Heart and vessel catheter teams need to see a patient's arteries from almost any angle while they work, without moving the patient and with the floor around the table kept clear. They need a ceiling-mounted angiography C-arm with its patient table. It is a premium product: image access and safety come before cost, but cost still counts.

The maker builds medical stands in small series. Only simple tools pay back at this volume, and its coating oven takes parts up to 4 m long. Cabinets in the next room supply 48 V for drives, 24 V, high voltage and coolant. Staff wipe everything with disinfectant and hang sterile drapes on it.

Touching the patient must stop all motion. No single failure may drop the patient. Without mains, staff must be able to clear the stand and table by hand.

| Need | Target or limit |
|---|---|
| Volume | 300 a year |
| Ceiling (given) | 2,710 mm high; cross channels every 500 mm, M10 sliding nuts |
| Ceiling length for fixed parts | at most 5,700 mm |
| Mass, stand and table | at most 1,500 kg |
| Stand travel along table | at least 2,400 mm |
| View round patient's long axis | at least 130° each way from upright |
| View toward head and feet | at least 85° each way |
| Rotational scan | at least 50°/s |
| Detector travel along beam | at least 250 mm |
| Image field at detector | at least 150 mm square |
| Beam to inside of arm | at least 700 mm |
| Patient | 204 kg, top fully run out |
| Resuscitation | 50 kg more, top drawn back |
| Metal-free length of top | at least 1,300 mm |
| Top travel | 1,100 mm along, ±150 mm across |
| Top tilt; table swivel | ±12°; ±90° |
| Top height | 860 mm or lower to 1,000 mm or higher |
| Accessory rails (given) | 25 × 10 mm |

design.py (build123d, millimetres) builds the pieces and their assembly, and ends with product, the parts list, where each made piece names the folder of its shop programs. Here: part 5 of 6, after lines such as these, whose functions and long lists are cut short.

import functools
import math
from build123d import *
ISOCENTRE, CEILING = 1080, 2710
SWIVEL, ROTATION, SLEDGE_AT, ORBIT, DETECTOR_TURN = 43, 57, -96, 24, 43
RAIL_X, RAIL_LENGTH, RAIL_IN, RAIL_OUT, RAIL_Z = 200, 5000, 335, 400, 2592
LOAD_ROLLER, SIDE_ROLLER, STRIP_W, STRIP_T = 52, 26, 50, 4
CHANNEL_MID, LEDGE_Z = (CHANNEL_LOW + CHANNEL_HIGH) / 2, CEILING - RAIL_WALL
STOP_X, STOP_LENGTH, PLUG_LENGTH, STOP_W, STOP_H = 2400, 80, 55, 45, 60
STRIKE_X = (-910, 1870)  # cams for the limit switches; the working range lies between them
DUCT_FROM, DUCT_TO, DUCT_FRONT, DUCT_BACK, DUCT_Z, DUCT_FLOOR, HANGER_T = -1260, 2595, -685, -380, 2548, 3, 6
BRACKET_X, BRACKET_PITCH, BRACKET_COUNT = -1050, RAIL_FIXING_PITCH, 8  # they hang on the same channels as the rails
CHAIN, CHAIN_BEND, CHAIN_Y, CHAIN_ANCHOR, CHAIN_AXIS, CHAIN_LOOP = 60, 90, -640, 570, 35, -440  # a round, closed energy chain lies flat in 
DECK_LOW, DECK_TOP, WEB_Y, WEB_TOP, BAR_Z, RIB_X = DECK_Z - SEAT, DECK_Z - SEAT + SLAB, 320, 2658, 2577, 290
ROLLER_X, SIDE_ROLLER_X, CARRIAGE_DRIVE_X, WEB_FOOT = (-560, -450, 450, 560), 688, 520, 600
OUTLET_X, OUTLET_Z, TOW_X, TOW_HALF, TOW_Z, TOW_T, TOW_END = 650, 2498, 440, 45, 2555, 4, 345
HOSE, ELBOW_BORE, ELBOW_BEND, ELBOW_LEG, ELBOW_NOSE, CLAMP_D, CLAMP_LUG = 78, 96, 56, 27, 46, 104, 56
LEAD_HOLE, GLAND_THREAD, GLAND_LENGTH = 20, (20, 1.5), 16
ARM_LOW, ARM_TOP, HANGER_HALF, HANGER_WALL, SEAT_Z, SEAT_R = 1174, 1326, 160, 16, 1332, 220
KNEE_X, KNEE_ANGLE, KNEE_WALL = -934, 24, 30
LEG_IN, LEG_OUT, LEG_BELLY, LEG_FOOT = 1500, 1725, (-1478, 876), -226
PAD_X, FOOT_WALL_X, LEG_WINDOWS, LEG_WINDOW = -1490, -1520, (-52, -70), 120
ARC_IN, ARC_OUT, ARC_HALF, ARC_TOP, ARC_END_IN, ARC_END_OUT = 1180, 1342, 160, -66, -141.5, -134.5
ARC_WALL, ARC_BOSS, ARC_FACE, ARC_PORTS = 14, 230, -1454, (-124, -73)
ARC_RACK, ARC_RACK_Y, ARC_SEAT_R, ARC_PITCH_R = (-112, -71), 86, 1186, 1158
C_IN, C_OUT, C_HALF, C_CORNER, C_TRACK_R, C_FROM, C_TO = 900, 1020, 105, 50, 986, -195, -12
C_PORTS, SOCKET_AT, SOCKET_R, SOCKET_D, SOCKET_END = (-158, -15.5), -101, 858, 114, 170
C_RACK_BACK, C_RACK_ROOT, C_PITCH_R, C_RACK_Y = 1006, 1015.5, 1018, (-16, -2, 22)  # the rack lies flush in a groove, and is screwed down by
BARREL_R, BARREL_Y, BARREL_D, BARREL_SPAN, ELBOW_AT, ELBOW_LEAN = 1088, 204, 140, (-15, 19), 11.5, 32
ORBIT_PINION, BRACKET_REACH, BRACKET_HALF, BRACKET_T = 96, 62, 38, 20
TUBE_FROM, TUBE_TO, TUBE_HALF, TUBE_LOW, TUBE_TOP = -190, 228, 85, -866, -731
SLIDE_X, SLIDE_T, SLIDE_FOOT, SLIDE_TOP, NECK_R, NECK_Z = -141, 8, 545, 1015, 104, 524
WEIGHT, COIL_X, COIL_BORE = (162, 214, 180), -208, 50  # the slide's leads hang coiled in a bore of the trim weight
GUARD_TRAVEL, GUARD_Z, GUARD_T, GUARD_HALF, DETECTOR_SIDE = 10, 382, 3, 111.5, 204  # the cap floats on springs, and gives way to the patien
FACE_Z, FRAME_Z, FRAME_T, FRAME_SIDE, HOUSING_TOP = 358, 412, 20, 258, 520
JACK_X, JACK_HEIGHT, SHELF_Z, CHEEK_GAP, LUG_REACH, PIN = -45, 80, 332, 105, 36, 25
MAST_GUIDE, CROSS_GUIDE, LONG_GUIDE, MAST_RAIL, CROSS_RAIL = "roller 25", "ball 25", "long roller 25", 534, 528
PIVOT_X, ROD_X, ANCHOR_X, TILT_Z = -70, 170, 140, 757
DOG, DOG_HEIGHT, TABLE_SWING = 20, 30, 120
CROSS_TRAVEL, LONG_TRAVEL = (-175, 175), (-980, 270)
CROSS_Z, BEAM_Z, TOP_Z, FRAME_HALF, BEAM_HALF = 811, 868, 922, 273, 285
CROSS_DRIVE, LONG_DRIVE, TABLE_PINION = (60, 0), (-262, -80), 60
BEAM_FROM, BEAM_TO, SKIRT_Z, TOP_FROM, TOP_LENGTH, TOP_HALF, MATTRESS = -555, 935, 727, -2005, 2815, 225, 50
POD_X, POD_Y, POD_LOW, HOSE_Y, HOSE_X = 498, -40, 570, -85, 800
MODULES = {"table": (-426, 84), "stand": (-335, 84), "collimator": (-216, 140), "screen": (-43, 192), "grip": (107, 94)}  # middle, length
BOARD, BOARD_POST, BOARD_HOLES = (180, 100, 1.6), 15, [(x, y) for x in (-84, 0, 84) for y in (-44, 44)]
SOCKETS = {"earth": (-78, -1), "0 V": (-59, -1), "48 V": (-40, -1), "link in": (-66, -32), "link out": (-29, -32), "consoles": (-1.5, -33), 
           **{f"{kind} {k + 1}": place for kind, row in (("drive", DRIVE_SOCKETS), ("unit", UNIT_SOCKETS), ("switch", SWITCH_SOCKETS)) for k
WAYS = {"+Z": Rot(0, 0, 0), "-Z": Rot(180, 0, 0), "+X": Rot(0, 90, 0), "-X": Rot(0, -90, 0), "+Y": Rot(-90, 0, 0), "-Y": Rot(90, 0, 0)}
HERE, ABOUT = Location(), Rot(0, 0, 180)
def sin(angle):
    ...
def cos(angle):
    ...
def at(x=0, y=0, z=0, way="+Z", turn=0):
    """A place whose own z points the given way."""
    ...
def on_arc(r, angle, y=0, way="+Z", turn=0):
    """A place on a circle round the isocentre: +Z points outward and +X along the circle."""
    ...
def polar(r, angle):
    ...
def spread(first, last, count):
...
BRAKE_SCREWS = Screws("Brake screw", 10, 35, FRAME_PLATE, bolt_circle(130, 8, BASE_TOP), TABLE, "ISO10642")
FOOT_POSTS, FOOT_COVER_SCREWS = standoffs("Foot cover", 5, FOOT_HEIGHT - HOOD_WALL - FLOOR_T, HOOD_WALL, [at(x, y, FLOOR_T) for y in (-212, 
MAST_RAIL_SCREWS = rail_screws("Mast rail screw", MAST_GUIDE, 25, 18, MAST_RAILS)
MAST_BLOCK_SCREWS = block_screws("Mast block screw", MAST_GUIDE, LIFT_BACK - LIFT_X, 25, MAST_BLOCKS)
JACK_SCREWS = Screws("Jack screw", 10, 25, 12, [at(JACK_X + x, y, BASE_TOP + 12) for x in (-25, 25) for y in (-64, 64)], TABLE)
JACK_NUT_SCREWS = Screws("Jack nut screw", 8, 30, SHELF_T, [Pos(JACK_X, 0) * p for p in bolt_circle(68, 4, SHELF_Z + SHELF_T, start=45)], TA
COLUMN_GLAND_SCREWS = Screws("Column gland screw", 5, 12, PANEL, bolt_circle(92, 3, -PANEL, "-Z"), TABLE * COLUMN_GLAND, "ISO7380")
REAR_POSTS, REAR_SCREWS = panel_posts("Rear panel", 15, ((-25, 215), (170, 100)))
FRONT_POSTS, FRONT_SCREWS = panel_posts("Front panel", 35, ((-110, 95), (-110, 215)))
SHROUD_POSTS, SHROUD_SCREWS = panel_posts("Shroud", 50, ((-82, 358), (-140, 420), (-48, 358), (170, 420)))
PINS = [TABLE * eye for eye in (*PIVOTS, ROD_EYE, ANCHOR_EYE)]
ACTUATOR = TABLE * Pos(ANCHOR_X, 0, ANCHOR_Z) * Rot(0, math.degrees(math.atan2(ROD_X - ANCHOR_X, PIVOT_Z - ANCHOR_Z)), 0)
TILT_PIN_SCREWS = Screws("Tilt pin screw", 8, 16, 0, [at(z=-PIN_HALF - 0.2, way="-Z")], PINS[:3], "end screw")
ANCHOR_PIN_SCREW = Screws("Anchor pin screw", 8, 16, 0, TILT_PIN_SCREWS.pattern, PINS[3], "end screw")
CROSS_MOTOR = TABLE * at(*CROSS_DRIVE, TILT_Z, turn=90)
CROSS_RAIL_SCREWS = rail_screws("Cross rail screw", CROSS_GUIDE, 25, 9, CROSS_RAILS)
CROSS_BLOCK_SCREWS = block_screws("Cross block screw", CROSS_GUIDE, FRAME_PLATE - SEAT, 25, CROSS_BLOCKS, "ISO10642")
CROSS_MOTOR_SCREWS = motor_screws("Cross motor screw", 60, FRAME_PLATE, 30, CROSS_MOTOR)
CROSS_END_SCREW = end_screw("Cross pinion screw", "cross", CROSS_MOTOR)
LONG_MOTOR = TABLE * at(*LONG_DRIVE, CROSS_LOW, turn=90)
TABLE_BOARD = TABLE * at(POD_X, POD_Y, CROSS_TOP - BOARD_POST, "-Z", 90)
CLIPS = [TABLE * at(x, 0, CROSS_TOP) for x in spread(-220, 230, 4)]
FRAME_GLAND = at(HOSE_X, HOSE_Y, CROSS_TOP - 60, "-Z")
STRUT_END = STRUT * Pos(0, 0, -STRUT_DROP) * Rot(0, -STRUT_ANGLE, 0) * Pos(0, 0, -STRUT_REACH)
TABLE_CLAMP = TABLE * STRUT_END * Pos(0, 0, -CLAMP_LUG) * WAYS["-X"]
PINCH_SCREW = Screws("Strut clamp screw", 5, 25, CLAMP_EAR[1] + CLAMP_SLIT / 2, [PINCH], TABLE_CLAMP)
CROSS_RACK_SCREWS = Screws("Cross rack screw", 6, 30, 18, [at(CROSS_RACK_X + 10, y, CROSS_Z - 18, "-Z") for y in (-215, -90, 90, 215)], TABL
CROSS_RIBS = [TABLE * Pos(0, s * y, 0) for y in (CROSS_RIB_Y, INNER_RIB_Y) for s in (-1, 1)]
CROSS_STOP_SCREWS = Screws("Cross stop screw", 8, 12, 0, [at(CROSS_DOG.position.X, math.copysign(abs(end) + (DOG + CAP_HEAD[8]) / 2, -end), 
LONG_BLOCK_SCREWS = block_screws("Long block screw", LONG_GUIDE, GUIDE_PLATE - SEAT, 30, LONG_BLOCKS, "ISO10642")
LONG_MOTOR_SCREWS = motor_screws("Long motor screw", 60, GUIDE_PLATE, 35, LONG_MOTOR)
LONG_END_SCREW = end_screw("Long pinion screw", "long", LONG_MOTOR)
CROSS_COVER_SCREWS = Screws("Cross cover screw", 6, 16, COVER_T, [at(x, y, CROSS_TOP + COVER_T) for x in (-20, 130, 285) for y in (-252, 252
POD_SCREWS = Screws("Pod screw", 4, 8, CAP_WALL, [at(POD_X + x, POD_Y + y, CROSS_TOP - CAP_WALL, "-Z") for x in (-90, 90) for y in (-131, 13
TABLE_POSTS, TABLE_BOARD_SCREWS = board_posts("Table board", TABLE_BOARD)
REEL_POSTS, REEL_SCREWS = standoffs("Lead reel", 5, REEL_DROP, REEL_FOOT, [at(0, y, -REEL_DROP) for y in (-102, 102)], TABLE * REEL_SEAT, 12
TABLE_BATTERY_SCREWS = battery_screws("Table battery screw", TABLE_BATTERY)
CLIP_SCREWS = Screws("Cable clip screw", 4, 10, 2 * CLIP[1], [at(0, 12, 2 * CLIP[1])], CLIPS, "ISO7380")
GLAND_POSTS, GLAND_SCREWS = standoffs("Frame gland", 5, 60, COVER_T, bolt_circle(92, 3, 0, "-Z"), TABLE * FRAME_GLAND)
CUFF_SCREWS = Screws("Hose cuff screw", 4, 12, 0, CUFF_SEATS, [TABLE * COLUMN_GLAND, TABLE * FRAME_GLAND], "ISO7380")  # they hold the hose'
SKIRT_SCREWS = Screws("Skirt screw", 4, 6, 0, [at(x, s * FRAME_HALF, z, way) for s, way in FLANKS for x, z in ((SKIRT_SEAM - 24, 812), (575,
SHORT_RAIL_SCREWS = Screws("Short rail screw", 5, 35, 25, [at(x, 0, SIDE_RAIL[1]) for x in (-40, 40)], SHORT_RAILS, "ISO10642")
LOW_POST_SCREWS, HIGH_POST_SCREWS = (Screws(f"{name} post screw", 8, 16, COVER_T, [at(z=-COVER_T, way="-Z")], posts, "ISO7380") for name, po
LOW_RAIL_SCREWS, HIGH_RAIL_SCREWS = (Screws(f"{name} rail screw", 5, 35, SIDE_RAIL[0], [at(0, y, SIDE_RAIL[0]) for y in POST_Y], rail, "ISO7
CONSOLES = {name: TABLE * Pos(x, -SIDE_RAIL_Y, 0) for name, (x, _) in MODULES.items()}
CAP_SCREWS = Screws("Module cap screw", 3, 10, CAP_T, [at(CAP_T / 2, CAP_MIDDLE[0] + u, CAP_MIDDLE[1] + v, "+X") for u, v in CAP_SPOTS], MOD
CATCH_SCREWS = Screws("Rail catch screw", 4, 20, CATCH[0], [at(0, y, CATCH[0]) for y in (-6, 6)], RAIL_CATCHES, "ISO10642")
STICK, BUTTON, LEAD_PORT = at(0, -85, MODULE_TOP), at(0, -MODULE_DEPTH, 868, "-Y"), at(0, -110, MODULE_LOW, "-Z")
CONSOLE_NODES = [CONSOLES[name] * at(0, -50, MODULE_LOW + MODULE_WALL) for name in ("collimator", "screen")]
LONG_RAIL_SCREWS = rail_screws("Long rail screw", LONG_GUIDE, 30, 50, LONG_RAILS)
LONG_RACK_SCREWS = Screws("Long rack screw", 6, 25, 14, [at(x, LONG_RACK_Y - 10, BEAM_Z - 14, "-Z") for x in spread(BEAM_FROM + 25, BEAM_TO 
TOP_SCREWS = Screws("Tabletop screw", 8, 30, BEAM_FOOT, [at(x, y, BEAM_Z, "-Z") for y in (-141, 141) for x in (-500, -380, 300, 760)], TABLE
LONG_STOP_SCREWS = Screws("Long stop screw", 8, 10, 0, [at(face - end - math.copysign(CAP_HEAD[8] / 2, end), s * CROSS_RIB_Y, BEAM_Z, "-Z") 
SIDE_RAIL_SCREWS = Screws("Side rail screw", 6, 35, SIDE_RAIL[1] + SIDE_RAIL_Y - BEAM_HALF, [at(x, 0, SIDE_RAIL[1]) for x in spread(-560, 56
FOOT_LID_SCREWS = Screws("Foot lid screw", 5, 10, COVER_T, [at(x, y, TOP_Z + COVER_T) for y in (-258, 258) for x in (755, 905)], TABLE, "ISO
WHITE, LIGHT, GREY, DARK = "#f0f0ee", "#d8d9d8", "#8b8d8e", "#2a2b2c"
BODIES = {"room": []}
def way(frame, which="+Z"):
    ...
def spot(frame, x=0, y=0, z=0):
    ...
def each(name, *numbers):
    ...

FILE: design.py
def every(name, count):
    return each(name, *range(1, count + 1))


def put(body, copies, frame=HERE, which="+Z", travel=300, **others):
    """One step: the copies of a body, and those of other bodies that come with them as one bought unit."""
    lots = {name.replace("_", " "): [lot] if isinstance(lot, str) else lot for name, lot in {body: copies, **others}.items()}
    for name, lot in lots.items():
        BODIES.setdefault(name, []).extend(lot)
    return [{"put": sum(lots.values(), []), "from": way(frame, which), "travel": travel}]


def fasten(body, *sets, which=None, out=2):
    """The steps that drive in sets of screws, one for each direction."""
    steps = []
    for screws in sets:
        lots = {}
        for k, place in enumerate(screws.places()):
            if which is None or k // len(screws.pattern) in which:
                lots.setdefault(tuple(way(place)), (place, []))[1].append(f"{screws.name}-{k + 1}")
        for place, lot in lots.values():
            steps += put(body, lot, place, travel=screws.length + out)
    return steps


def then(steps, *moves):
    """The same steps with a way in that turns corners."""
    return [{"put": step["put"], "path": [[v * step["travel"] for v in step["from"]], *moves]} for step in steps]


def group(name, steps, frame=HERE, which="+Z", travel=600):
    return [{"group": name, "steps": steps}, {"put": ["@" + name], "from": way(frame, which), "travel": travel}]


def motor(body, axis, place, screws, which=None):
    return put(body, f"{axis} gearmotor-1", place, "-Z", 60, **{f"{axis.lower()} motor": f"{axis} motor shaft-1"}) + fasten(body, screws, which=which)


def keyed(axis, place, screw, pinion=None, travel=40):
    return put(f"{axis.lower()} motor", pinion or f"{axis} pinion-1", place, travel=travel) + fasten(f"{axis.lower()} motor", screw)


def slid(body, axis, frame, which, travel, *pairs):
    """Guide blocks are run onto their rails once these are screwed down, the far pair first."""
    return [step for pair in pairs for step in put(body, each(f"{axis} block", *pair), frame, which, travel)]


def board(body, k, place, posts, screws):
    return fasten(body, posts) + put(body, f"Interface board-{k}", place, travel=30) + fasten(body, screws)


def elbow(body, k, travel=300):
    return group(f"elbow {k + 1}", [*put(body, f"Hose elbow-{k + 1}"), *fasten(body, ELBOW_SCREWS, which=(k,))], ELBOWS[k], travel=travel)


def through_port(body, k, frame, r, angle, outward):
    """A chain bracket goes in at a port of its casting, and along the inside to its seat."""
    seat, up = TWIST_BRACKETS[k].position, Vector(way(TWIST_BRACKETS[k]))
    BODIES.setdefault(body, []).append(f"Chain bracket-{k + 3}")
    inside = (frame * on_arc(r, angle)).position + up * 25
    return [{"put": [f"Chain bracket-{k + 3}"], "path": [[round(v, 3) for v in move] for move in (up * 15, inside - seat - up * 15, up * -outward)]}]


def rail_steps():
    return [*put("room", every("Ceiling rail", 2)), *put("room", every("Running strip", 4), which="+X", travel=RAIL_LENGTH),
            *put("room", ["Ceiling rack-1", *every("Strike plate", len(STRIKE_X))], which="-Z"), *fasten("room", RACK_SCREWS, STRIKE_SCREWS)]

def carriage_steps():
    c = "carriage"
    cover = [*put(c, "Carriage cover-1"), *put(c, "Outlet cap-1", OUTLET), *put(c, "Blind grommet-1", DAVIT_PORT, travel=30),
             *fasten(c, BLANK_SCREWS), *put(c, every("Outlet cap nut", 2), OUTLET, "-Z", 30)]
    boom = [*put("boom", "Boom hub-1"), *put("boom", "Hose boom-1", BOOM, "+X"), *put("boom", "Hose clamp-2", which="-Z"), *fasten("boom", BOOM_CLAMP_SCREW)]
    return [*put(c, "Carriage deck-1"), *put(c, every("Carriage web", 2)), *put(c, every("Carriage rib", 2)), *put(c, [*every("Guide bar", 2), "Motor tie-1"]),
            *put(c, each("Load roller", 1, 2, 3, 4), which="+Y"), *put(c, each("Load roller", 5, 6, 7, 8), which="-Y"),
            *put(c, each("Roller nut", 1, 2, 3, 4), which="-Y", travel=30), *put(c, each("Roller nut", 5, 6, 7, 8), which="+Y", travel=30), *put(c, every("Side roller", 4)),
            *put(c, every("Side roller nut", 4), which="-Z", travel=30), *motor(c, "Swivel", SWIVEL_DRIVE, SWIVEL_MOTOR_SCREWS),
            *put(c, "Swivel inner ring-1", which="-Z", hanger="Swivel outer ring-1"), *fasten(c, SWIVEL_INNER_SCREWS),
            *group("tow arm", [*put(c, "Tow arm-1"), *put(c, "Chain bracket-2"), *fasten(c, TOW_END_SCREWS)], which="-Y"), *fasten(c, TOW_SCREWS),
            *then(put(c, "Carriage gearmotor-1", which="-Z", travel=45, carriage_motor="Carriage motor shaft-1"), [-120, 0, 0], [0, 0, 300]),
            *fasten(c, CARRIAGE_MOTOR_SCREWS), *keyed("Carriage", CARRIAGE_DRIVE, CARRIAGE_END_SCREW),
            *keyed("Swivel", SWIVEL_SHAFT, SWIVEL_END_SCREW),
            *put(c, every("Limit switch", 2)), *fasten(c, SWITCH_SCREWS, HOOD_POSTS), *board(c, 1, CARRIAGE_BOARD, CARRIAGE_POSTS, CARRIAGE_BOARD_SCREWS),
            *put(c, "Release battery-1"), *fasten(c, CARRIAGE_BATTERY_SCREWS, OUTLET_POSTS), *put(c, "Outlet plate-1", which="+Y"), *fasten(c, OUTLET_SCREWS), *elbow(c, 0),
            *put(c, "Davit-1", which="-X"), *then(fasten(c, DAVIT_SCREWS), [30, 0, 0], [0, 0, 300]), *put(c, "Hose clamp-1", which="-Z"), *fasten(c, DAVIT_CLAMP_SCREW),
            *group("boom", boom), *put(c, "Boom pivot-1", travel=70),
            *group("cover", cover, which="-Z"), *put(c, "Carriage cover-2", which="-Z"), *fasten(c, HOOD_SCREWS)]


def duct_steps():
    return [*put("room", each("End stop", 2, 3), which="+X"), *put("room", each("End stop", 1, 4), which="-X"), *fasten("room", STOP_SCREWS),
            *put("room", each("Buffer", 2, 3), which="-X", travel=20), *put("room", each("Buffer", 1, 4), which="+X", travel=20),
            *put("room", each("Rail plug", 2, 3), which="+X"), *put("room", each("Rail plug", 1, 4), which="-X"), *fasten("room", PLUG_SCREWS),
            *put("room", every("Duct bracket", BRACKET_COUNT), which="-Y"), *put("room", "Cable duct-1", which="+X", travel=RAIL_LENGTH), *fasten("room", DUCT_SCREWS),
            *put("room", ["Supply inlet-1", "Chain bracket-1"], which="+X", travel=2200), *fasten("room", INLET_SCREWS, ANCHOR_SCREWS)]


def hanger_steps():
    h = "hanger"
    leg = [*put(h, "Hanger leg-1"), *put(h, "Pinion bearing-1", STAND, "+X", 40), *put(h, "Pinion cap-1", STAND, "+X", 40), *put(h, "Release key-1", STAND, "+Y", 40),
           *through_port(h, 0, STAND, LEG_IN + 10, LEG_WINDOWS[0], 200), *fasten(h, LEG_ANCHOR_SCREWS, KNEE_DOWELS)]
    arm = [*put(h, "Top arm-1"), *group("leg", leg, STAND * KNEE, "-Z"), *fasten(h, KNEE_SCREWS), *put(h, "Arm lid-1"), *put(h, "Leg panel-1", STAND * Rot(0, 29, 0), "+X"),
           *fasten(h, LID_SCREWS, PANEL_SCREWS)]
    wheel = [*put(h, "Rotation outer ring-1", STAND, "+X", arc="Rotation inner ring-1"), *fasten(h, BEARING_SCREWS), *put("arc", "Rotation wheel-1", STAND, "-X")]
    arc = [*put("arc", "Outer arc-1"), *put("arc", "Arc track-1", ARC, "+Y"), *put("arc", "Arc track-2", ARC, "-Y"), *put("arc", "Arc rack-1", SLEDGE, "-Z"),
           *through_port("arc", 1, ARC, ARC_OUT - ARC_WALL / 2, ARC_PORTS[0], 200), *fasten("arc", ARC_ANCHOR_SCREWS, ARC_TRACK_SCREWS, ARC_RACK_SCREWS, WHEEL_DOWELS), *put("arc", "Port plug-1", PORT_PLUG)]
    drive = [*put(h, "Drive plate-1"), *motor(h, "Rotation", ROTATION_DRIVE, ROTATION_MOTOR_SCREWS), *keyed("Rotation", ROTATION_SHAFT, ROTATION_END_SCREW, travel=70)]
    return [*group("hanger", arm, which="-Z"), *fasten(h, SWIVEL_OUTER_SCREWS), *wheel, *group("arc", arc, STAND, "+X"), *fasten("arc", WHEEL_SCREWS),
            *put("arc", "Axis liner-1", STAND, "-X", 450), *fasten("arc", LINER_SCREWS),
            *group("rotation drive", drive, STAND, "-X"), *fasten(h, DRIVE_PLATE_SCREWS),
            *put(h, "Leg hatch-1", STAND, "-X"), *put(h, "Hub cover-1", which="-Z"), *fasten(h, HATCH_SCREWS, HUB_SCREWS),
            *elbow(h, 1)]


def sledge_steps():
    s = "sledge"

    def thrust(n):
        place, rollers = THRUST_BLOCKS[n], [step for m in (2 * n, 2 * n + 1) for step in put(s, f"Thrust roller-{m + 1}", THRUST_ROLLERS[m], travel=20)]
        return group(f"thrust block {n + 1}", [*put(s, f"Thrust block-{n + 1}"), *put(s, f"Thrust pin-{n + 1}", place, "+Y", 40), *rollers], place, travel=40)

    def side(k):
        four, eight = range(4 * k, 4 * k + 4), range(8 * k + 1, 8 * k + 9)
        studs = [f"{name}-{n + 1}" for name in ("C roller", "Arc roller", "Thrust shim", "Track wiper") for n in four]
        return group(f"side {k + 1}", [*put(s, f"Sledge side-{k + 1}"), *put(s, studs, SIDES[k], "-Y", 40), *[step for n in four for step in thrust(n)], *fasten(s, THRUST_SCREWS, WIPER_SCREWS, which=four),
                                       *put(s, each("Lock washer", *eight), SIDES[k], "+Y", 20), *put(s, each("Lock nut", *eight), SIDES[k], "+Y", 20)], SIDES[k], "+Y")

    def end(k, axis, screw):
        place = ORBIT_DRIVES[k]
        bracket = [*put(s, f"Motor bracket-{k + 1}"), *fasten(s, BRACKET_DOWELS, which=(k,)), *motor(s, axis, place, ORBIT_MOTOR_SCREWS, (k,)), *keyed(axis, place, screw)]
        return group(f"end {k + 1}", [*bracket, *put(s, f"Sledge end-{k + 1}", place, "-X"), *fasten(s, BRACKET_SCREWS, SIDE_DOWELS, which=(k,))], ARC, "-Y")
    c_arm = [*put("C", "C arm-1"), *put("C", "C track-1", ARC, "+Y"), *put("C", "C track-2", ARC, "-Y"), *put("C", "C rack-1", C_ARM * Rot(0, sum(C_RACK) / 2, 0), travel=1100),
             *fasten("C", C_TRACK_SCREWS, C_RACK_SCREWS), *put("C", "Hose socket-1", C_ARM * SOCKET, "-Z"), *elbow("C", 4)]
    rolled_in = {"put": ["@C"], "turn": {"at": spot(ARC), "axis": way(ARC, "+Y"), "angle": 95}, "from": way(ARC, "+Y"), "travel": 300}
    return [*side(0), *end(0, "Sledge", SLEDGE_END_SCREW), *end(1, "Orbit", ORBIT_END_SCREW), *fasten(s, SIDE_SCREWS, which=(0,)), *side(1), *fasten(s, SIDE_SCREWS, which=(1,)),
            {"group": "C", "steps": c_arm}, rolled_in,
            *put(s, ["Cheek cover-1", "Lip cover-1"], ARC, "+Y"), *put(s, ["Cheek cover-2", "Lip cover-2"], ARC, "-Y"), *fasten(s, CHEEK_SCREWS, LIP_SCREWS),
            *put(s, "Hose barrel-1", ARC, "+Y"), *put(s, "Hose barrel-2", ARC, "-Y"), *fasten(s, BARREL_SCREWS),
            *elbow(s, 2, 60), *elbow(s, 3, 60)]


def tube_steps():
    t = "collimator"
    head = [*put(t, "Collimator wheel-1"), *put(t, "Collimator-1", BEAM), *fasten(t, COLLIMATOR_SCREWS),
            *put(t, "Turning inner ring-1", BEAM, "-Z", C="Turning outer ring-1"), *fasten(t, COLLIMATOR_HUB_SCREWS)]
    plate = [*put("C", "Collimator plate-1"), *motor("C", "Collimator", COLLIMATOR_DRIVE, COLLIMATOR_MOTOR_SCREWS), *keyed("Collimator", COLLIMATOR_SHAFT, COLLIMATOR_END_SCREW, "Turning pinion-1"),
             *group("collimator", head, BEAM), *fasten("C", COLLIMATOR_RING_SCREWS)]
    return [*put("C", "Tube bracket-1", C_ARM, "+X"), *fasten("C", TUBE_END_SCREWS), *put("C", "X-ray tube-1", C_ARM), *fasten("C", TUBE_SCREWS, COVER_POSTS),
            *put("C", "Port cone-1", C_ARM), *fasten("C", CONE_SCREWS),
            *board("C", 2, TUBE_BOARD, TUBE_POSTS, TUBE_BOARD_SCREWS), *group("collimator plate", plate, C_ARM), *fasten("C", PORT_SCREWS),
            *put("C", "Near tube cover-1", C_ARM, "-Y"), *put("C", "Far tube cover-1", C_ARM, "+Y"), *fasten("C", TUBE_COVER_SCREWS),
            *put("C", "Near tube bumper-1", C_ARM, "-Y"), *put("C", "Far tube bumper-1", C_ARM, "+Y"), *put(t, "Collimator cover-1", BEAM), *fasten(t, COLLIMATOR_COVER_SCREWS),
            *put(t, "Collimator bumper-1", BEAM, travel=30), *put(t, "Collimator key-1", BEAM * COLLIMATOR_KEY, travel=20)]


def detector_steps():
    s, d = "slide", "detector"
    spool = [*put(d, "Detector spool-1"), *put(d, "Turning inner ring-2", BEAM, slide="Turning outer ring-2"), *fasten(d, DETECTOR_HUB_SCREWS),
             *put(d, "Detector frame-1", BEAM, "-Z"), *fasten(d, SPOOL_SCREWS, HOUSING_POSTS), *put(d, "Flat detector-1", BEAM, "-Z"), *fasten(d, DETECTOR_SCREWS),
             *put(d, every("Grid magnet", 4), BEAM, "-Z", 20), *fasten(d, GUARD_STOPS), *put(d, "Input node-1", BEAM, travel=50),
             *[step for k in (1, 2, 3, 4) for step in put(d, f"Guard switch-{k}", BEAM, travel=60, **{f"plunger_{k}": f"Guard plunger-{k}"})], *put(d, every("Guard spring", 4), BEAM, "-Z"),
             *put("guard", "Guard ring-1", BEAM, "-Z"), *put(d, every("Guard pin", 4), BEAM, "-Z", 50), *fasten("guard", GUARD_POSTS), *put("guard", every("Cap magnet", 4), BEAM, "-Z", 20),
             *put(d, "Detector bumper-1", BEAM, "-Z"),
             *put(d, "Detector housing-1", BEAM), *fasten(d, HOUSING_SCREWS), *[step for k, key in enumerate(DETECTOR_KEYS) for step in put(d, f"Detector key-{k + 1}", key)]]
    slide = [*put(s, "Slide plate-1"), *motor(s, "Detector", DETECTOR_DRIVE, DETECTOR_MOTOR_SCREWS), *keyed("Detector", DETECTOR_SHAFT, DETECTOR_END_SCREW, "Turning pinion-2"),
             *group("detector", spool, BEAM, "-Z"), *fasten(s, DETECTOR_RING_SCREWS), *put(s, every("Lift rail", 2), C_ARM, "-X"), *fasten(s, LIFT_RAIL_SCREWS), *slid("C", "Lift", C_ARM, "+Z", LIFT_RAIL, (1, 3), (2, 4)),
             *put(s, "Lift drive-1", C_ARM, "-X", lift_motor="Lift sleeve-1"), *fasten(s, LIFT_DRIVE_SCREWS), *put("lift motor", "Lift ball screw-1", C_ARM, travel=450, C="Lift nut-1"),
             *put("lift motor", "Cross pin-1", C_ARM, "-X", 30), *fasten("lift motor", LIFT_CATCH), *put(s, "Lift tray-1", C_ARM, "-X"), *fasten(s, TRAY_SCREWS)]
    BODIES["C"].append("Lift bellows-1")
    return [*group("head plate", [*put("C", "Head plate-1"), *put("C", "Head flange-1", C_ARM), *put("C", every("Head rib", 2), C_ARM, "+X")], C_ARM, "+X"), *fasten("C", HEAD_END_SCREWS), *group("slide", slide, C_ARM, "+X"), *fasten("C", LIFT_BLOCK_SCREWS, LIFT_NUT_SCREWS),
            *put("C", "Trim weight-1", C_ARM, "-Y"), *fasten("C", WEIGHT_SCREWS), {"put": ["Lift bellows-1"], "in_place": "opened"},
            *put("C", "Near head cover-1", C_ARM, "-Y"), *put("C", "Far head cover-1", C_ARM, "+Y"),
            *fasten("C", HEAD_COVER_SCREWS), *put(s, "Slide cover-1", C_ARM, "+X"), *fasten(s, SLIDE_COVER_SCREWS),
            *group("grid", [*put(d, "Scatter grid-1"), *put(d, every("Grid keeper", 4), BEAM)], BEAM, "-Z", 60),
            *group("cap", [*put("guard", "Detector cap-1"), *put("guard", every("Cap keeper", 4), BEAM)], BEAM, "-Z", 60)]


def column_steps():
    c = "column"
    foot = [*put("room", "Floor plate-1"), *put("room", "Brake armature-1", column="Brake magnet-1"), *fasten("room", ARMATURE_SCREWS)]
    ring = [*put("room", "Foot outer ring-1", column="Foot inner ring-1"), *fasten(c, SWING_SCREW)]
    frame = [*put(c, "Column base-1"), *put(c, "Mast-1"), *put(c, every("Column side", 2))]
    jack = [*put(c, "Jack-1", jack_motor="Jack sleeve-1"), *put("jack motor", "Jack ball screw-1", travel=600, lift="Jack nut-1"), *put("jack motor", "Jack pin-1", which="-X", travel=50)]
    lift = [*put("lift", "Lift back-1"), *put("lift", every("Lift cheek", 2), which="+X"), *put("lift", "Lift shelf-1", which="+X"), *put("lift", each("Lug", 7, 8)),
            *put("lift", "Pivot bush-1", which="-Y"), *put("lift", "Pivot bush-2", which="+Y"), *put("lift", every("Mast block", len(MAST_BLOCKS)), which="-X"),
            *[step for k, up in enumerate((-400, 400)) for step in then(fasten("lift", MAST_BLOCK_SCREWS, which=range(k, len(MAST_BLOCKS), 2)), [0, 0, up])],
            *put("actuator", "Tilt actuator-1", ACTUATOR, rod="Actuator rod-1"), *put("lift", "Pivot pin-4", PINS[3], travel=60), *fasten("lift", ANCHOR_PIN_SCREW)]
    return [*group("foot", foot, which="-Y"), *group("foot ring", ring), *fasten("room", FOOT_OUTER_SCREWS, FOOT_POSTS), *put("room", "Swivel encoder ring-1"),
            *group("column", frame), *fasten(c, FOOT_INNER_SCREWS, BRAKE_SCREWS), *put(c, "Swivel encoder head-1", travel=30),
            *put(c, every("Mast rail", len(MAST_RAILS)), travel=600), *then(fasten(c, MAST_RAIL_SCREWS, out=12), [0, 0, 600]), *group("jack", jack), *fasten(c, JACK_SCREWS),
            *group("lift", lift), *fasten("lift", JACK_NUT_SCREWS), *fasten("jack motor", JACK_CATCH), *fasten(c, REAR_POSTS, FRONT_POSTS, SHROUD_POSTS),
            *group("rear panel", [*put(c, "Rear panel-1"), *put(c, "Hose gland-1", which="+X"), *fasten(c, COLUMN_GLAND_SCREWS), *fasten(c, CUFF_SCREWS, which=(0,))], which="+X"), *fasten(c, REAR_SCREWS),
            *put(c, "Front panel-1", which="-X"), *fasten(c, FRONT_SCREWS), *put(c, "Front shroud-1", which="-X"), *put(c, "Rear shroud-1", which="+X", travel=500), *fasten(c, SHROUD_SCREWS),
            *put("room", "Near foot cover-1", which="-Y"), *put("room", "Far foot cover-1", which="+Y"), *fasten("room", FOOT_COVER_SCREWS)]

def top_steps():
    x, t = "cross frame", "top"
    long_frame = [*put(t, "Tabletop-1"), *put(t, ["Near beam-1", "Far beam-1"], which="-Z"), *fasten(t, TOP_SCREWS), *put(t, "Long rack-1", which="-Z"),
                  *put(t, every("Long rail", 2), which="-Z"), *fasten(t, LONG_RACK_SCREWS, LONG_RAIL_SCREWS, LONG_STOP_SCREWS), *slid(x, "Long", HERE, "+X", BEAM_TO - BEAM_FROM, (1, 3), (2, 4))]
    cover = [*put(x, "Cross cover-1"), *put(x, "End panel-1", which="+X"), *fasten(x, SKIRT_SCREWS), *board(x, 3, TABLE_BOARD, TABLE_POSTS, TABLE_BOARD_SCREWS), *fasten(x, REEL_POSTS),
             *put(x, ["Lead reel-1", "Release battery-2", "Level switch-1"], which="-Z"), *fasten(x, REEL_SCREWS, TABLE_BATTERY_SCREWS), *put(x, "Release key-2", which="+Y", travel=40),
             *put(x, "Electronics pod-1", which="-Z"), *fasten(x, POD_SCREWS),
             *group("strut", [*put(x, "Hose strut-1"), *put(x, "Strut nut-2")], which="-Z"), *put(x, "Strut nut-1"), *put(x, "Strut clamp-1", TABLE * STRUT_END, "-Z"), *fasten(x, PINCH_SCREW),
             *group("gland", [*put(x, "Hose gland-2"), *fasten(x, GLAND_POSTS), *fasten(x, CUFF_SCREWS, which=(1,))], which="-Z", travel=120), *put(x, every("Low post", 2), which="-Z"), *fasten(x, GLAND_SCREWS, LOW_POST_SCREWS), *put(x, "End rail-1", which="-Z"), *fasten(x, LOW_RAIL_SCREWS),
             *put(x, each("Short rail spacer", 1, 2), which="-Y"), *put(x, each("Short rail spacer", 3, 4), which="+Y"), *put(x, "Short rail-1", which="-Y"), *put(x, "Short rail-2", which="+Y"), *fasten(x, SHORT_RAIL_SCREWS),
             *put(x, each("Short rail nut", 1, 2), which="+Y", travel=20), *put(x, each("Short rail nut", 3, 4), which="-Y", travel=20)]
    cross = [*put(x, "Cross plate-1"), *put(x, every("Cross rib", len(CROSS_RIBS))), *put(x, "Cross rack-1", which="-Z"), *put(x, every("Cross rail", 2), which="-Z"),
             *fasten(x, CROSS_RACK_SCREWS, CROSS_RAIL_SCREWS, CROSS_STOP_SCREWS), *slid("tilt head", "Cross", HERE, "+Y", CROSS_RAIL, (1, 3), (2, 4)),
             *motor(x, "Long", LONG_MOTOR, LONG_MOTOR_SCREWS), *keyed("Long", LONG_MOTOR, LONG_END_SCREW), *group("cross cover", cover), *put(x, every("Cable clip", len(CLIPS))), *fasten(x, CROSS_COVER_SCREWS, CLIP_SCREWS),
             *group("long frame", long_frame), *fasten(x, LONG_BLOCK_SCREWS)]
    head = [*put("tilt head", "Tilt plate-1"), *put("tilt head", every("Lug", 6), which="-Z"), *put("tilt head", "Stop dog-1"), *motor("tilt head", "Cross", CROSS_MOTOR, CROSS_MOTOR_SCREWS), *keyed("Cross", CROSS_MOTOR, CROSS_END_SCREW)]
    fittings = {"table": ["Table joystick-1"], "stand": ["Stand joystick-1"], "collimator": every("Blade joystick", 3), "screen": ["Touch screen-1"], "grip": ["Panning grip-1"]}

    def console(k, name):
        """It is fitted and wired on the bench, through its open ends; the caps go on last."""
        inside = put(t, f"Emergency stop button-{k + 1}", which="-Y") if k < 2 else put(t, f"Input node-{k}", which="-X") if k < 4 else []
        return group(f"{name} console", [*put(t, f"{name.capitalize()} module-1"), *put(t, f"Module gland-{k + 1}", which="-Z"), *put(t, fittings[name]), *inside,
                                         *put(t, f"Module cap-{2 * k + 1}", which="-X"), *put(t, f"Module cap-{2 * k + 2}", which="+X"), *fasten(t, CAP_SCREWS, which=(2 * k, 2 * k + 1))], which="-X", travel=800)
    controls = [*put(t, every("Rail catch", 2), which="+X"), *fasten(t, CATCH_SCREWS), *[step for k, name in reversed(list(enumerate(MODULES))) for step in console(k, name)], *put(t, every("Clamp knob", 5), which="-Z")]
    BODIES["column"].append("Bellows-1")
    return [{"group": "table head", "steps": [*cross, *group("tilt head", head, which="-Z"), *fasten("tilt head", CROSS_BLOCK_SCREWS)]},
            {"put": ["@table head"], "path": [[0, 0, 120], [3000, 0, 0]]},
            *[step for k in range(3) for step in put("tilt head", f"Pivot pin-{k + 1}", PINS[k])], *then(fasten("tilt head", TILT_PIN_SCREWS, which=(0, 1)), [0, 0, -40], [-400, 0, 0], [0, -1500, 0]),
            *then(fasten("tilt head", TILT_PIN_SCREWS, which=(2,)), [0, 0, -40], [0, 1500, 0]), {"put": ["Bellows-1"], "in_place": "opened"},
            *put(t, each("Side rail spacer", 1, 2, 3, 4), which="-Y"), *put(t, each("Side rail spacer", 5, 6, 7, 8), which="+Y"), *put(t, "Side rail-1", which="-Y"), *put(t, "Side rail-2", which="+Y"),
            *group("foot lid", [*put(t, "Foot lid-1"), *put(t, every("High post", 2)), *fasten(t, HIGH_POST_SCREWS)]), *fasten(t, SIDE_RAIL_SCREWS, FOOT_LID_SCREWS), *put(t, "End rail-2"), *fasten(t, HIGH_RAIL_SCREWS), *controls, *put(t, "Mattress-1")]


ORDER = [*rail_steps(), *group("carriage", carriage_steps(), which="+X", travel=4500), *duct_steps(), *hanger_steps(), *sledge_steps(), *tube_steps(), *detector_steps(), *column_steps(), *top_steps()]


def joins(kind, first, *others):
    return [[first, other, kind] for other in others]


JOINS = [
    *joins("press", "Hanger leg-1", "Pinion bearing-1", "Pinion cap-1", *every("Knee dowel", 2)), *joins("press", "Outer arc-1", *every("Rotation wheel dowel", 2)),
    *[join for k in (0, 1) for join in joins("press", f"Sledge end-{k + 1}", *each("Sledge dowel", *range(4 * k + 1, 4 * k + 5)))],
    *[join for k in (0, 1) for join in joins("press", f"Motor bracket-{k + 1}", *each("Motor bracket dowel", 2 * k + 1, 2 * k + 2))],
    *joins("weld", "Carriage deck-1", *every("Carriage web", 2), *every("Carriage rib", 2)),
    *[join for web in every("Carriage web", 2) for join in joins("weld", web, *every("Carriage rib", 2), *every("Guide bar", 2), "Motor tie-1")],
    *[[f"Hose elbow-{k + 1}", seat, "glue"] for k, seat in enumerate(("Outlet plate-1", "Top arm-1", "Hose barrel-1", "Hose barrel-2", "Hose socket-1"))],
    ["Hose socket-1", "C arm-1", "glue"], ["Port plug-1", "Outer arc-1", "glue"],
    ["Near tube bumper-1", "Near tube cover-1", "glue"], ["Far tube bumper-1", "Far tube cover-1", "glue"], ["Detector bumper-1", "Detector frame-1", "glue"],
    *joins("glue", "Detector housing-1", *every("Detector key", 4)),
    *joins("glue", "Collimator cover-1", "Collimator bumper-1", "Collimator key-1"), *joins("weld", "Head plate-1", "Head flange-1", *every("Head rib", 2)), *joins("weld", "Head flange-1", *every("Head rib", 2)),
    *[[f"Input node-{k + 1}", seat, "glue"] for k, seat in enumerate(("Detector frame-1", "Collimator module-1", "Screen module-1"))],
    ["Swivel encoder ring-1", "Foot outer ring-1", "glue"],
    ["Stop dog-1", "Tilt plate-1", "weld"], ["Level switch-1", "Cross cover-1", "glue"],
    *[join for n in range(len(THRUST_BLOCKS)) for join in joins("press", f"Thrust pin-{n + 1}", f"Thrust block-{n + 1}", *each("Thrust roller", 2 * n + 1, 2 * n + 2))],
    *joins("glue", "Detector cap-1", *every("Cap keeper", 4)), *joins("glue", "Scatter grid-1", *every("Grid keeper", 4)),
    *[[f"{name} keeper-{k}", f"{name} magnet-{k}", "magnet"] for name in ("Cap", "Grid") for k in (1, 2, 3, 4)],
    ["Hose boom-1", "Boom hub-1", "weld"], *joins("weld", "Cross plate-1", *every("Cross rib", len(CROSS_RIBS))), ["Cross pin-1", "Lift sleeve-1", "press"], ["Jack pin-1", "Jack sleeve-1", "press"],
    *joins("weld", "Column base-1", "Mast-1", *every("Column side", 2)), *joins("weld", "Mast-1", *every("Column side", 2)),
    *joins("weld", "Lift back-1", "Lift shelf-1", *every("Lift cheek", 2)), *joins("weld", "Lift shelf-1", *every("Lift cheek", 2), *each("Lug", 7, 8)),
    *[[f"Pivot bush-{k}", f"Lift cheek-{k}", "press"] for k in (1, 2)], *joins("weld", "Tilt plate-1", *every("Lug", 6)), ["End panel-1", "Cross cover-1", "weld"],
    *joins("glue", "Bellows-1", "Rear shroud-1", "Tilt plate-1"), *joins("glue", "Lift bellows-1", "Trim weight-1", "Lift tray-1"),  # hook-and-loop tape, of which only the hook side is glued
    ["Blind grommet-1", "Carriage cover-1", "snap"],
    ["Touch screen-1", "Screen module-1", "glue"],
    ["Mattress-1", "Tabletop-1", "rests"],  # hook-and-loop tape keeps it from sliding at full tilt
]


# ================================================================ axes; ranges run from the pose as drawn
def joint(name, kind, on, moves, frame, which, limits=None, **more):
    return {"name": name, "type": kind, "on": on, "moves": moves, "at": spot(frame), "axis": way(frame, which), **({"range": list(limits)} if limits else {}), **more}


def per_mm(pinion):
    return 360 / (math.pi * pinion)


# axis: what carries its motor, the motor's place, turns of the pinion for one of the axis (degrees a mm on slides), pinion, wheel, whether these are a bought set
GEARING = {
    "carriage": ("carriage", CARRIAGE_DRIVE, -per_mm(CARRIAGE_PINION), "Carriage pinion-1", "Ceiling rack-1", True),
    "swivel": ("carriage", SWIVEL_SHAFT, SWIVEL_GEARS[1] / SWIVEL_GEARS[2], "Swivel pinion-1", "Swivel outer ring-1", False),
    "rotation": ("hanger", ROTATION_SHAFT, -ROTATION_GEARS[1] / ROTATION_GEARS[2], "Rotation pinion-1", "Rotation wheel-1", False),
    "sledge": ("sledge", SLEDGE_DRIVE, -2 * ARC_PITCH_R / ORBIT_PINION, "Sledge pinion-1", "Arc rack-1", True),
    "orbit": ("sledge", ORBIT_DRIVE, -2 * C_PITCH_R / ORBIT_PINION, "Orbit pinion-1", "C rack-1", True),
    "collimator": ("C", COLLIMATOR_SHAFT, -COLLIMATOR_GEARS[1] / COLLIMATOR_GEARS[2], "Turning pinion-1", "Collimator wheel-1", False),
    "lift": ("slide", C_ARM * LIFT_DRIVE, 360 / 5, "Lift ball screw-1", "Lift nut-1", True),
    "detector": ("slide", DETECTOR_SHAFT, DETECTOR_GEARS[1] / DETECTOR_GEARS[2], "Turning pinion-2", "Detector spool-1", False),
    "jack": ("column", TABLE * JACK, -360 / 5, "Jack ball screw-1", "Jack nut-1", True),
    "cross": ("tilt head", CROSS_MOTOR, per_mm(TABLE_PINION), "Cross pinion-1", "Cross rack-1", True),
    "long": ("cross frame", LONG_MOTOR, per_mm(TABLE_PINION), "Long pinion-1", "Long rack-1", True),
}
CARRIAGE_TRAVEL = [RAIL_X + s * (STOP_X - STOP_LENGTH / 2 - 20 - ROLLER_X[-1] - LOAD_ROLLER / 2) for s in (-1, 1)]  # from buffer to buffer
JOINTS = [
    joint("carriage", "slide", "room", "carriage", at(z=CHANNEL_MID), "+X", CARRIAGE_TRAVEL, after={"swivel": SWIVEL + 90, "rotation": ROTATION, "sledge": 4, "orbit": 62}),  # the C arches over the table to pass it
    joint("boom", "hinge", "carriage", "boom", BOOM_PIVOT, "+Z", (-110, 135), holds_by="load"),  # it swings freely, and the hose draws it round as the stand swivels
    joint("swivel", "hinge", "carriage", "hanger", at(z=ISOCENTRE + SEAT_Z + 28), "+Z", (SWIVEL - 135, SWIVEL + 135)),
    joint("rotation", "hinge", "hanger", "arc", STAND * Pos(PAD_X + 18, 0), "+X", (ROTATION - 180, ROTATION + 150)),
    joint("sledge", "hinge", "arc", "sledge", ARC, "+Y", (-23, 13)),
    joint("orbit", "hinge", "sledge", "C", ARC, "+Y", (-96, 62)),
    joint("collimator", "hinge", "C", "collimator", RINGS[0], "+Z", (-90 - DETECTOR_TURN, 90 - DETECTOR_TURN)),
    joint("lift", "slide", "C", "slide", C_ARM * LIFT_DRIVE, "+Z", (-230, 55)),
    joint("detector", "hinge", "slide", "detector", RINGS[1], "-Z", (-90 - DETECTOR_TURN, 90 - DETECTOR_TURN)),
    joint("guard", "slide", "detector", "guard", BEAM * Pos(0, 0, GUARD_Z), "+Z", (0, GUARD_TRAVEL)),
    *[joint(f"plunger {k + 1}", "slide", "detector", f"plunger {k + 1}", BEAM * place, "+Z", (0, GUARD_TRAVEL)) for k, place in enumerate(PLUNGERS)],
    joint("table swivel", "hinge", "room", "column", TABLE * Pos(0, 0, 35), "+Z", (-TABLE_SWING, TABLE_SWING), holds_by=["Brake magnet-1", "Brake armature-1"]),
    joint("jack", "slide", "column", "lift", TABLE * JACK, "+Z", (-145, 180)),
    joint("tilt", "hinge", "lift", "tilt head", TABLE * Pos(PIVOT_X, 0, PIVOT_Z), "+Y", (-15, 15)),
    joint("actuator swing", "hinge", "lift", "actuator", ACTUATOR, "+Y"),
    joint("actuator stroke", "slide", "actuator", "rod", ACTUATOR, "+Z", (-70, 70)),
    joint("cross", "slide", "tilt head", "cross frame", TABLE * Pos(0, 0, CROSS_Z), "+Y", CROSS_TRAVEL),
    joint("long", "slide", "cross frame", "top", TABLE * Pos(0, 0, BEAM_Z), "+X", LONG_TRAVEL),
    *[joint(f"{axis} motor", "hinge", on, f"{axis} motor", place, "+Z") for axis, (on, place, *_) in GEARING.items()],
]


def drive(axis, rated, peak, speed, by=None):
    return {"joint": axis, "by": by or [f"{axis.capitalize()} gearmotor-1", f"{axis.capitalize()} motor shaft-1"], "rated": rated, "peak": peak, "speed": speed, "brake": True}


DRIVES = [drive("carriage", 1400, 2800, 250), drive("swivel", 900, 1800, 10), drive("rotation", 1240, 2000, 60), drive("sledge", 1800, 3600, 11), drive("orbit", 1600, 3200, 12),
          drive("collimator", 15, 30, 20), drive("lift", 950, 2400, 80, ["Lift drive-1", "Lift sleeve-1"]), drive("detector", 10, 20, 20),
          drive("jack", 12000, 20000, 15, ["Jack-1", "Jack sleeve-1"]), drive("tilt", 5700, 7500, 2.4, ["Tilt actuator-1", "Actuator rod-1"]),
          drive("cross", 1900, 3800, 70), drive("long", 1900, 3800, 150)]


# Supply rails, from the cabinets through the supply inlet (stand) and up through the floor plate (table):
#   48 V for the amplifiers, which sit in the gearmotors: 2 x 16 mm2 + earth to the stand, fused 80 A in the cabinet, and 2 x 6 mm2 + earth to the table, fused 40 A.
#     Both end on the studs of an interface board. The rotation motor (36 A, peak 75 A for 2 s) has 16 mm2 of its own from those studs.
#     Every other motor (10 A at most, peak 25 A for 2 s) has 1.5 mm2 behind its own 15 A fuse on a board; the link to the C has 1.5 mm2 behind 10 A.
#   24 V, 8 A to the stand and 5 A to the table, for logic, brakes, encoders, switches, detector, collimator and consoles, through a 5 A fuse on each board
#   For the tube: two 125 kV cables, coolant out and back, and a line for the anode's stator and the thermal switch. For the image: a duplex fibre from the detector.
# Each motor has a hybrid cable to a drive socket of its own: 48 V, 0 V, earth, 24 V, field bus and both safe torque off channels; the second of these also feeds its brake.
#   Each amplifier reads its motor's absolute encoder, and switches its brake.
#   Interface board-1 (carriage): swivel, carriage, rotation, sledge and orbit gearmotors; both limit switches; the link to the C
#   Interface board-2 (C): collimator, lift and detector gearmotors; on its unit sockets the collimator, the detector with its input node and keys, and the tube's safety edges
#   Interface board-3 (table): jack, tilt actuator, cross and long gearmotors; swivel brake and encoder; the consoles, whose joysticks are read by two input nodes
# The two break contacts of both stop buttons form two loops. The guard is a third, on a pair of cores of its own from the safety relay's 8k2 input to the C's board:
#   it runs through the tube's two safety edges, the collimator's, the cap's four break contacts and the detector's edge, which holds the end resistor. No input node has a part in it.
#   A pressed edge shorts the pair; a lifted cap, a pulled plug or a broken core opens it. The links take all three loops to the safety relay in the cabinet.
#   It latches until it is reset, drops the 48 V contactor, and takes the two run lines from the force-guided relays of all three boards:
#   these open both torque off channels and let every brake fall, the table swivel's too. After a guard trip a held key lets the axes back off at creep speed.
# Release, 24 V and 2.3 A at most from a battery each in carriage and table, which the boards keep charged: it needs no mains, relay or controller.
#   While the key on the hanger is held, two more cores of their cables lift the brakes of carriage and swivel, and the stand is pushed away by hand. The key on the table does so
#   for its swivel and the cross slide, and through the level switch for the long slide. Both torque off channels stay open, and no axis that its weight would move is freed.
# The rotation is taken up by a twisting chain, whose links each turn 10 degrees at most. It and its lines are held only at its two brackets, 2.1 m apart in leg and outer arc,
#   and are laid untwisted at the middle of the range: 165 degrees each way are under 80 a metre. The lines in it are rated for torsion.
# The lines run on unbroken through the energy chain and the hoses, in which they are left out, simplified. Every way that the high-voltage cables take passes their plugs.
def stations(legs):
    """Each leg is a body, a frame and points in that frame; a point is (x, y, z), or (x, y, z, direction) where the cable must run that way."""
    points = [(body, Vector(spot(frame, *p[:3])), None if len(p) == 3 else Vector(way(frame, p[3])) if p[3] in WAYS else Vector(p[3])) for body, frame, *run in legs for p in run]
    return [(body, point, heading or ((point - before[1]) / max((point - before[1]).length, 1) + (after[1] - point) / max((after[1] - point).length, 1)).normalized())
            for before, (body, point, heading), after in zip(points[:1] + points, points, points[1:] + points[-1:])]


def cable(d, *legs, finish="black rubber"):
    return {"d": d, "finish": finish, "through": [[body, list(point), [round(v, 4) for v in heading]] for body, point, heading in stations(legs)]}


def hose(*legs):
    return cable(HOSE, *legs, finish="#a2a4a5 rubber")


def beside(legs, a, b):
    """The legs of a line that keeps its place (a, b) in a bundle, one for each point of the bundle's middle."""
    points = stations(legs)
    last, run = points[0][2], []
    across = Plane((0, 0, 0), z_dir=last).x_dir
    for body, point, heading in points:
        across, last = across - (last + heading) * (across.dot(heading) / (1 + last.dot(heading))), heading
        run.append((body, HERE, (*(point + across * a + heading.cross(across) * b), tuple(heading))))
    return run


def backward(*legs):
    return [(body, HERE, (*point, tuple(-heading))) for body, point, heading in stations(legs)[::-1]]


def round_at(r, angle, y=0):
    x, z = polar(r, angle)
    return x, y, z


def coil(x, y, r, z0, z1, first, last):
    """Points on a helix about an upright, four a turn."""
    count = round(abs(last - first) / 90) + 1
    return [(x + r * cos(angle), y + r * sin(angle), z) for angle, z in zip(spread(first, last, count), spread(z0, z1, count))]


def plug(body, size, place, side="+Y", back=15):
    """The leg that ends in the socket on the side of a gearmotor's amplifier."""
    gearbox, length, motor_side, reach = GEARMOTORS[size][:4]
    axis = Pos(gearbox / 2 + reach - back, 0, motor_side / 2 - length) if motor_side else Pos(0, 0, 12 - length)
    out = (motor_side or gearbox) / 2 - 1
    return body, place * axis * WAYS[side], (0, 0, out + 12, "-Z"), (0, 0, out, "-Z")


BOARDS = {"carriage": CARRIAGE_BOARD, "C": TUBE_BOARD, "cross frame": TABLE_BOARD}


def socket(body, name, heading="-Z"):
    """The leg that ends in a socket of that body's interface board, or with +Z starts there."""
    return body, BOARDS[body], *[(*SOCKETS[name], z, heading) for z in (24, BOARD[2] + 2)[::1 if heading == "-Z" else -1]]


def off(body, name):
    return socket(body, name, "+Z")


def tails(body, point):
    """Where a supply cable's sheath ends, its cores part for the studs and the link socket."""
    return [cable(7, (body, BOARDS[body], point), socket(body, name)) for name in ("48 V", "0 V", "earth", "link in")]


def in_elbow(body, place):
    return body, place, (ELBOW_BEND + ELBOW_NOSE, 0, ELBOW_BEND + ELBOW_LEG, "-X"), (ELBOW_BEND, 0, ELBOW_BEND + ELBOW_LEG, "-X"), (0, 0, ELBOW_LEG, "-Z"), (0, 0, 0, "-Z")


def in_barrel(k):
    """From a barrel's elbow to the inside of the sledge."""
    return [in_elbow("sledge", BARREL_ELBOWS[k]), ("sledge", SIDES[k], round_at(BARREL_R, -7.5, BARREL_Y - 2)), ("sledge", SIDES[k] * SLEDGE_CABLE_WAY, (0, 0, 0, "-Z"), (0, 0, -30, "-Z"))]


def in_c(*angles, y=0):
    return "C", C_ARM, *[round_at(C_IN + 55, angle, y) for angle in angles]


OUT, IN, LEAD = (0, 0, 0, "+Z"), (0, 0, 0, "-Z"), WHITE + " rubber"
# diameter, and place in the hoses
LINES = {"anode": (14, -8, 12), "cathode": (14, 8, 12), "coolant out": (8, -18, 0), "coolant back": (8, 18, 0), "stator": (8, -11, -7), "fibre": (5, 10, -6), "link": (12, 0, 0),
         "sledge": (10, -6, -17), "orbit": (10, 6, -17), "rotation power": (16, 0, 26), "rotation": (7, 22, 13), "release key": (5, -22, 13)}
# place in the energy chain, and lane on the tow arm
TOWED = {"fibre": (20, 4, -40), "stator": (16, -8, -32), "coolant back": (12, 14, -22), "coolant out": (5, 2, -12), "cathode": (2, -14, 0), "anode": (-4, 16, 15), "trunk": (-15, -4, 33)}
TRUNK, CARRIAGE_FORK, POD_FORK = 20, (-50, -50, 62, "+Y"), (-45, -35, 85, "+Y")
THROUGH_CARRIAGE = [("carriage", HERE, (RIB_X, -70, 2552, "-X"), (-RIB_X, 112, 2552, "-X"), (-470, 120, 2545), (-610, 160, 2526)), ("carriage", CARRIAGE_ELBOW, (4, -3, -85, "+Z")), *backward(in_elbow("carriage", CARRIAGE_ELBOW))]
THROUGH_KNEE = [in_elbow("hanger", ARM_ELBOW), ("hanger", STAND, (-795, 45, 1258)), ("hanger", STAND * KNEE_CABLE_WAY, (0, 0, KNEE_WALL, "-Z"), (0, 0, -KNEE_WALL - 6, "-Z"))]
TWIST_CHAIN = [("hanger", TWIST_BRACKETS[0], (-15, 0, CHAIN_AXIS, "-X")), ("hanger", STAND, round_at(1590, -55), round_at(1620, -68), round_at(1650, -80), (-1660, 0, 110, "-Z"), (-1628, 0, 32), (-1550, 0, 0, "+X")),
               ("arc", ARC, (-1365, 0, 0, "+X"), (-1287, 0, -32), (-1255, 0, -110, "-Z"), round_at(1265, -105)), ("arc", TWIST_BRACKETS[1], (15, 0, CHAIN_AXIS, "-X"))]
THROUGH_STAND = [*THROUGH_KNEE, ("hanger", TWIST_BRACKETS[0], (15, 0, CHAIN_AXIS, "-X")), *TWIST_CHAIN, ("arc", TWIST_BRACKETS[1], (-15, 0, CHAIN_AXIS, "-X")),
                 ("arc", ARC, round_at(1268, -121), round_at(1295, -123.2)), ("arc", ARC * on_arc(ARC_OUT, ARC_PORTS[0]), OUT)]
THROUGH_SLEDGE = [*in_barrel(1), ("sledge", SLEDGE, round_at(1072, 1, 10)), *backward(*in_barrel(0))]
INTO_C = [in_elbow("C", SOCKET_ELBOW), ("C", C_ARM * SOCKET, (0, 70, -10), (0, 4, C_IN - SOCKET_R, "+Z"))]
DOWN_C = [*INTO_C, in_c(-106, -125, -140, -153), ("C", C_ARM * on_arc(C_IN, C_PORTS[0]), (0, 4, 0, "-Z"))]
TO_HEAD = [in_c(-92, -70, -50, -33, -19, y=-8), ("C", C_ARM * on_arc(C_IN, C_PORTS[1]), IN)]
TO_POD = [("cross frame", TABLE * FRAME_GLAND, (0, 0, 10, "-Z")), ("cross frame", TABLE, (755, HOSE_Y + 4, 808), (POD_X + 120, POD_Y, 811, "-X"), (POD_X + 72, POD_Y, 765))]
TUBE_ENDS = {"anode": (30, -40, -780), "cathode": (30, 40, -780), "coolant out": (25, -40, -835), "coolant back": (25, 40, -835), "stator": (20, 0, -822)}
SLEDGE_ENDS = {"sledge": plug("sledge", 80, SLEDGE_DRIVE, "-Z"), "orbit": plug("sledge", 80, ORBIT_DRIVE, "+X", 29)}


def down_leg(y, a, b):
    """A line that stays in the hanger runs down beside the chain."""
    return [*beside(THROUGH_KNEE, a, b), ("hanger", STAND, *[round_at(1605, angle, y) for angle in (-47, -60, -73)])]


def from_inlet(name, d):
    """Along the duct to the energy chain; and from its other end over the tow arm into the carriage."""
    y, z, lane = TOWED[name]
    floor = DUCT_FRONT + 67 + 1.1 * lane, DUCT_Z + DUCT_FLOOR + d / 2 + 0.5
    duct = cable(d, ("room", HERE, (DUCT_TO - 100, *floor, "-X"), (CHAIN_ANCHOR + 400, *floor, "-X")), ("room", CHAIN_BRACKETS[0], (15, -y, CHAIN_AXIS + z, "-X"), (-15, -y, CHAIN_AXIS + z, "-X")))
    return duct, [("carriage", CHAIN_BRACKETS[1], (-15, y, CHAIN_AXIS + z, "+X"), (15, y, CHAIN_AXIS + z, "+X")),
                  ("carriage", HERE, *[(TOW_X + lane, -across, TOW_Z + 19, "+Y") for across in (RAIL_OUT - 10, 200)])]


def slide_lead(k, *beyond):
    """One of four leads that hang coiled in the trim weight, and follow the lift."""
    turns = coil(COIL_X, 0, COIL_BORE / 2 - 5, 822 - 7 * k, 603 - 7 * k, 110 + 5 * 360, 110)
    return [("C", C_ARM, *turns[:10]), ("slide", C_ARM, *turns[10:], (HEAD_BACK, 33, 602 - 7 * k), (SLIDE_X, 51, 602 - 7 * k)), *beyond]


def to_detector(k):
    return slide_lead(k, ("slide", C_ARM, (-50, 48, 603 - 7 * k), (-2, 20 - 8 * k, 560, "-Z")), ("detector", BEAM, (0, 20 - 8 * k, FRAME_Z, "-Z")))


def stand_line(name):
    """A line from the inlet or the carriage's board to its unit, as its runs between the chain and the hoses."""
    d, a, b = LINES[name]
    carriage, sledge, runs = beside(THROUGH_CARRIAGE, a, b), beside(THROUGH_SLEDGE, a, b), []
    if name in TOWED:
        duct, towed = from_inlet(name, d)
        runs += [duct, cable(d, *towed, *carriage)]
    else:
        start = ("carriage", CARRIAGE_BOARD, CARRIAGE_FORK) if name == "rotation power" else off("carriage", {"link": "link out", "rotation": "drive 3", "sledge": "drive 4", "orbit": "drive 5"}.get(name, name))
        runs += [cable(d, start, ("carriage", HERE, (-490, 55 + a, 2568 + b / 2)), *carriage[3:])]
    if name.startswith("rotation"):
        return [*runs, cable(d, *down_leg(-40 - 1.5 * b, a, b), ("hanger", STAND, (-1650, -60 - b, 40)), plug("hanger", 92, ROTATION_DRIVE, "-Y", d + 10))]
    if name == "release key":
        return [*runs, cable(d, *down_leg(70, a, b), ("hanger", STAND * STAND_KEY, (0, 0, -40, "+Z"), (0, 0, -22, "+Z")))]
    runs.append(cable(d, *beside(THROUGH_STAND, a, b)))
    if name in ("sledge", "orbit"):
        return [*runs, cable(d, *sledge[:7], SLEDGE_ENDS[name])]
    if name == "fibre":
        c_arm = [*beside(INTO_C, a, b), *beside(TO_HEAD, 4, 4), *to_detector(3)]
    elif name == "link":
        c_arm = [*DOWN_C, ("C", C_ARM, (-275, -60, -815), (-180, -122, -830), (180, -122, -830), (300, -105, -825)), socket("C", "link in")]
    else:
        out, y, z = TUBE_ENDS[name]
        c_arm = [*beside(DOWN_C, a, b), ("C", C_ARM, (TUBE_FROM - out, y, z, "+X"))]
    return [*runs, cable(d, *sledge), cable(d, *c_arm)]

def to_head(k, name):
    """From the C's board along the tube, and back through the C."""
    z = 7 * (k - 1)
    return [off("C", name), ("C", C_ARM, (305, -85, -775 + z), (180, -122, -765 + z), (-180, -122, -765 + z), (-285, -50, -785 + z)),
            ("C", C_ARM * on_arc(C_IN, C_PORTS[0]), (z, -24, 0, "+Z")), in_c(-153, -140, -125, -108, y=z - 40), *beside(TO_HEAD, *((-4, -4), (4, -4), (-4, 4))[k])]


def round_spool(k, start, first, last, end):
    """A thin lead round the detector's spool, from one angle to another."""
    turn = (last - first + 180) % 360 - 180
    arc = spread(first + math.copysign(12, turn), first + turn - math.copysign(12, turn), 2 + int(abs(turn) / 35)) if abs(turn) > 30 else []
    return cable(2, start, ("detector", BEAM, *[(92 * cos(t), 92 * sin(t), 450 + 2.2 * k) for t in arc]), end)


def on_switch(k, heading):
    return "detector", BEAM * GUARD_SWITCHES[k % 4], (0, 1 if heading == "+Z" else -1, GUARD_SWITCH[2], heading)


def release_cores(body, name, drive_socket):
    """They leave a motor's cable at its plug for a release socket."""
    x, y = ((a + b) / 2 for a, b in zip(SOCKETS[name], SOCKETS[drive_socket]))
    return cable(3, off(body, name), (body, BOARDS[body], (x, y, 30)), socket(body, drive_socket))


def out_of_pod(name, y):
    """From a socket of the table's board through the pod's notch."""
    return off("cross frame", name), ("cross frame", TABLE, (POD_X + 10, POD_Y + 3 * y - 10, 775), (POD_X + 80, POD_Y + y, 818), (POD_X + 135, POD_Y + y, 828, "+X"))


def table_line(d, a, b, end, *column):
    """A line from the table's board to the hose, and from the hose's other end to its unit."""
    return [cable(d, *beside(TO_POD, a, b), end), cable(d, ("column", TABLE * COLUMN_GLAND, (a, b, 10, "-Z"), (a, b, -20, "-Z")), *column)]


def to_lift(k):
    """A turn of slack under the shelf follows the jack."""
    return [("column", TABLE, *coil(85, -55, 40, 140 + 12 * k, 270 + 12 * k, 270, -90)), ("lift", TABLE, (50, -58 - 13 * k, SHELF_Z, "+Z"))]


def on_top(name, place, z):
    """A point under a control of a console, or in its gland."""
    return "top", CONSOLES[name] * place, (0, 0, z)


def on_node(k, x=0, heading="+Y"):
    return "top", CONSOLE_NODES[k], (x, -12, 6, heading)


def jumper(first, second, x):
    """Out of one console and into the next."""
    return [("top", CONSOLES[first] * LEAD_PORT, (x, 0, -15, "+Z"), (x, 0, GLAND_LENGTH, "+Z")), ("top", CONSOLES[second] * LEAD_PORT, (-x, 0, GLAND_LENGTH, "-Z"), (-x, 0, -15, "-Z"))]


CABLES = [
    hose(("carriage", CARRIAGE_ELBOW * ELBOW_MOUTH, OUT), ("carriage", BOOM_CLAMPS[0], OUT), ("boom", HERE, (-1300, 770, 2445)), ("boom", BOOM_CLAMPS[1], OUT),
         ("hanger", STAND, (-2220, 280, 1390), (-1600, 580, 1370)), ("hanger", ARM_ELBOW * ELBOW_MOUTH, IN)),  # the loop behind the hanger holds the slack for the whole swivel
    hose(("sledge", BARREL_ELBOWS[1] * ELBOW_MOUTH, OUT), ("sledge", ARC, round_at(1215, -103, -308)), ("arc", ARC, round_at(1215, -117, -305), round_at(1280, -129, -255), round_at(1400, -130, -130), round_at(1440, -126, -30)),
         ("arc", ARC * on_arc(ARC_OUT, ARC_PORTS[0]), IN)),
    hose(("sledge", BARREL_ELBOWS[0] * ELBOW_MOUTH, OUT), ("sledge", ARC, round_at(1120, -123, 295), round_at(1030, -132, 250)),
         ("C", ARC, round_at(940, -147, 250), round_at(805, -151, 265), round_at(695, -143, 295), round_at(850, -120, 330), round_at(935, -106, 365)), ("C", SOCKET_ELBOW * ELBOW_MOUTH, IN)),
    hose(("column", TABLE * COLUMN_GLAND, (0, 0, 10, "+Z"), (0, 0, 55, "+Z")), ("column", TABLE, (375, -175, 100), (450, -335, 93), (535, -400, 148), (580, -345, 290)),
         ("cross frame", TABLE, (635, -185, 403)), ("cross frame", TABLE_CLAMP, IN), ("cross frame", TABLE, (790, HOSE_Y, 580)), ("cross frame", TABLE * FRAME_GLAND, (0, 0, 55, "-Z"), (0, 0, 10, "-Z"))),
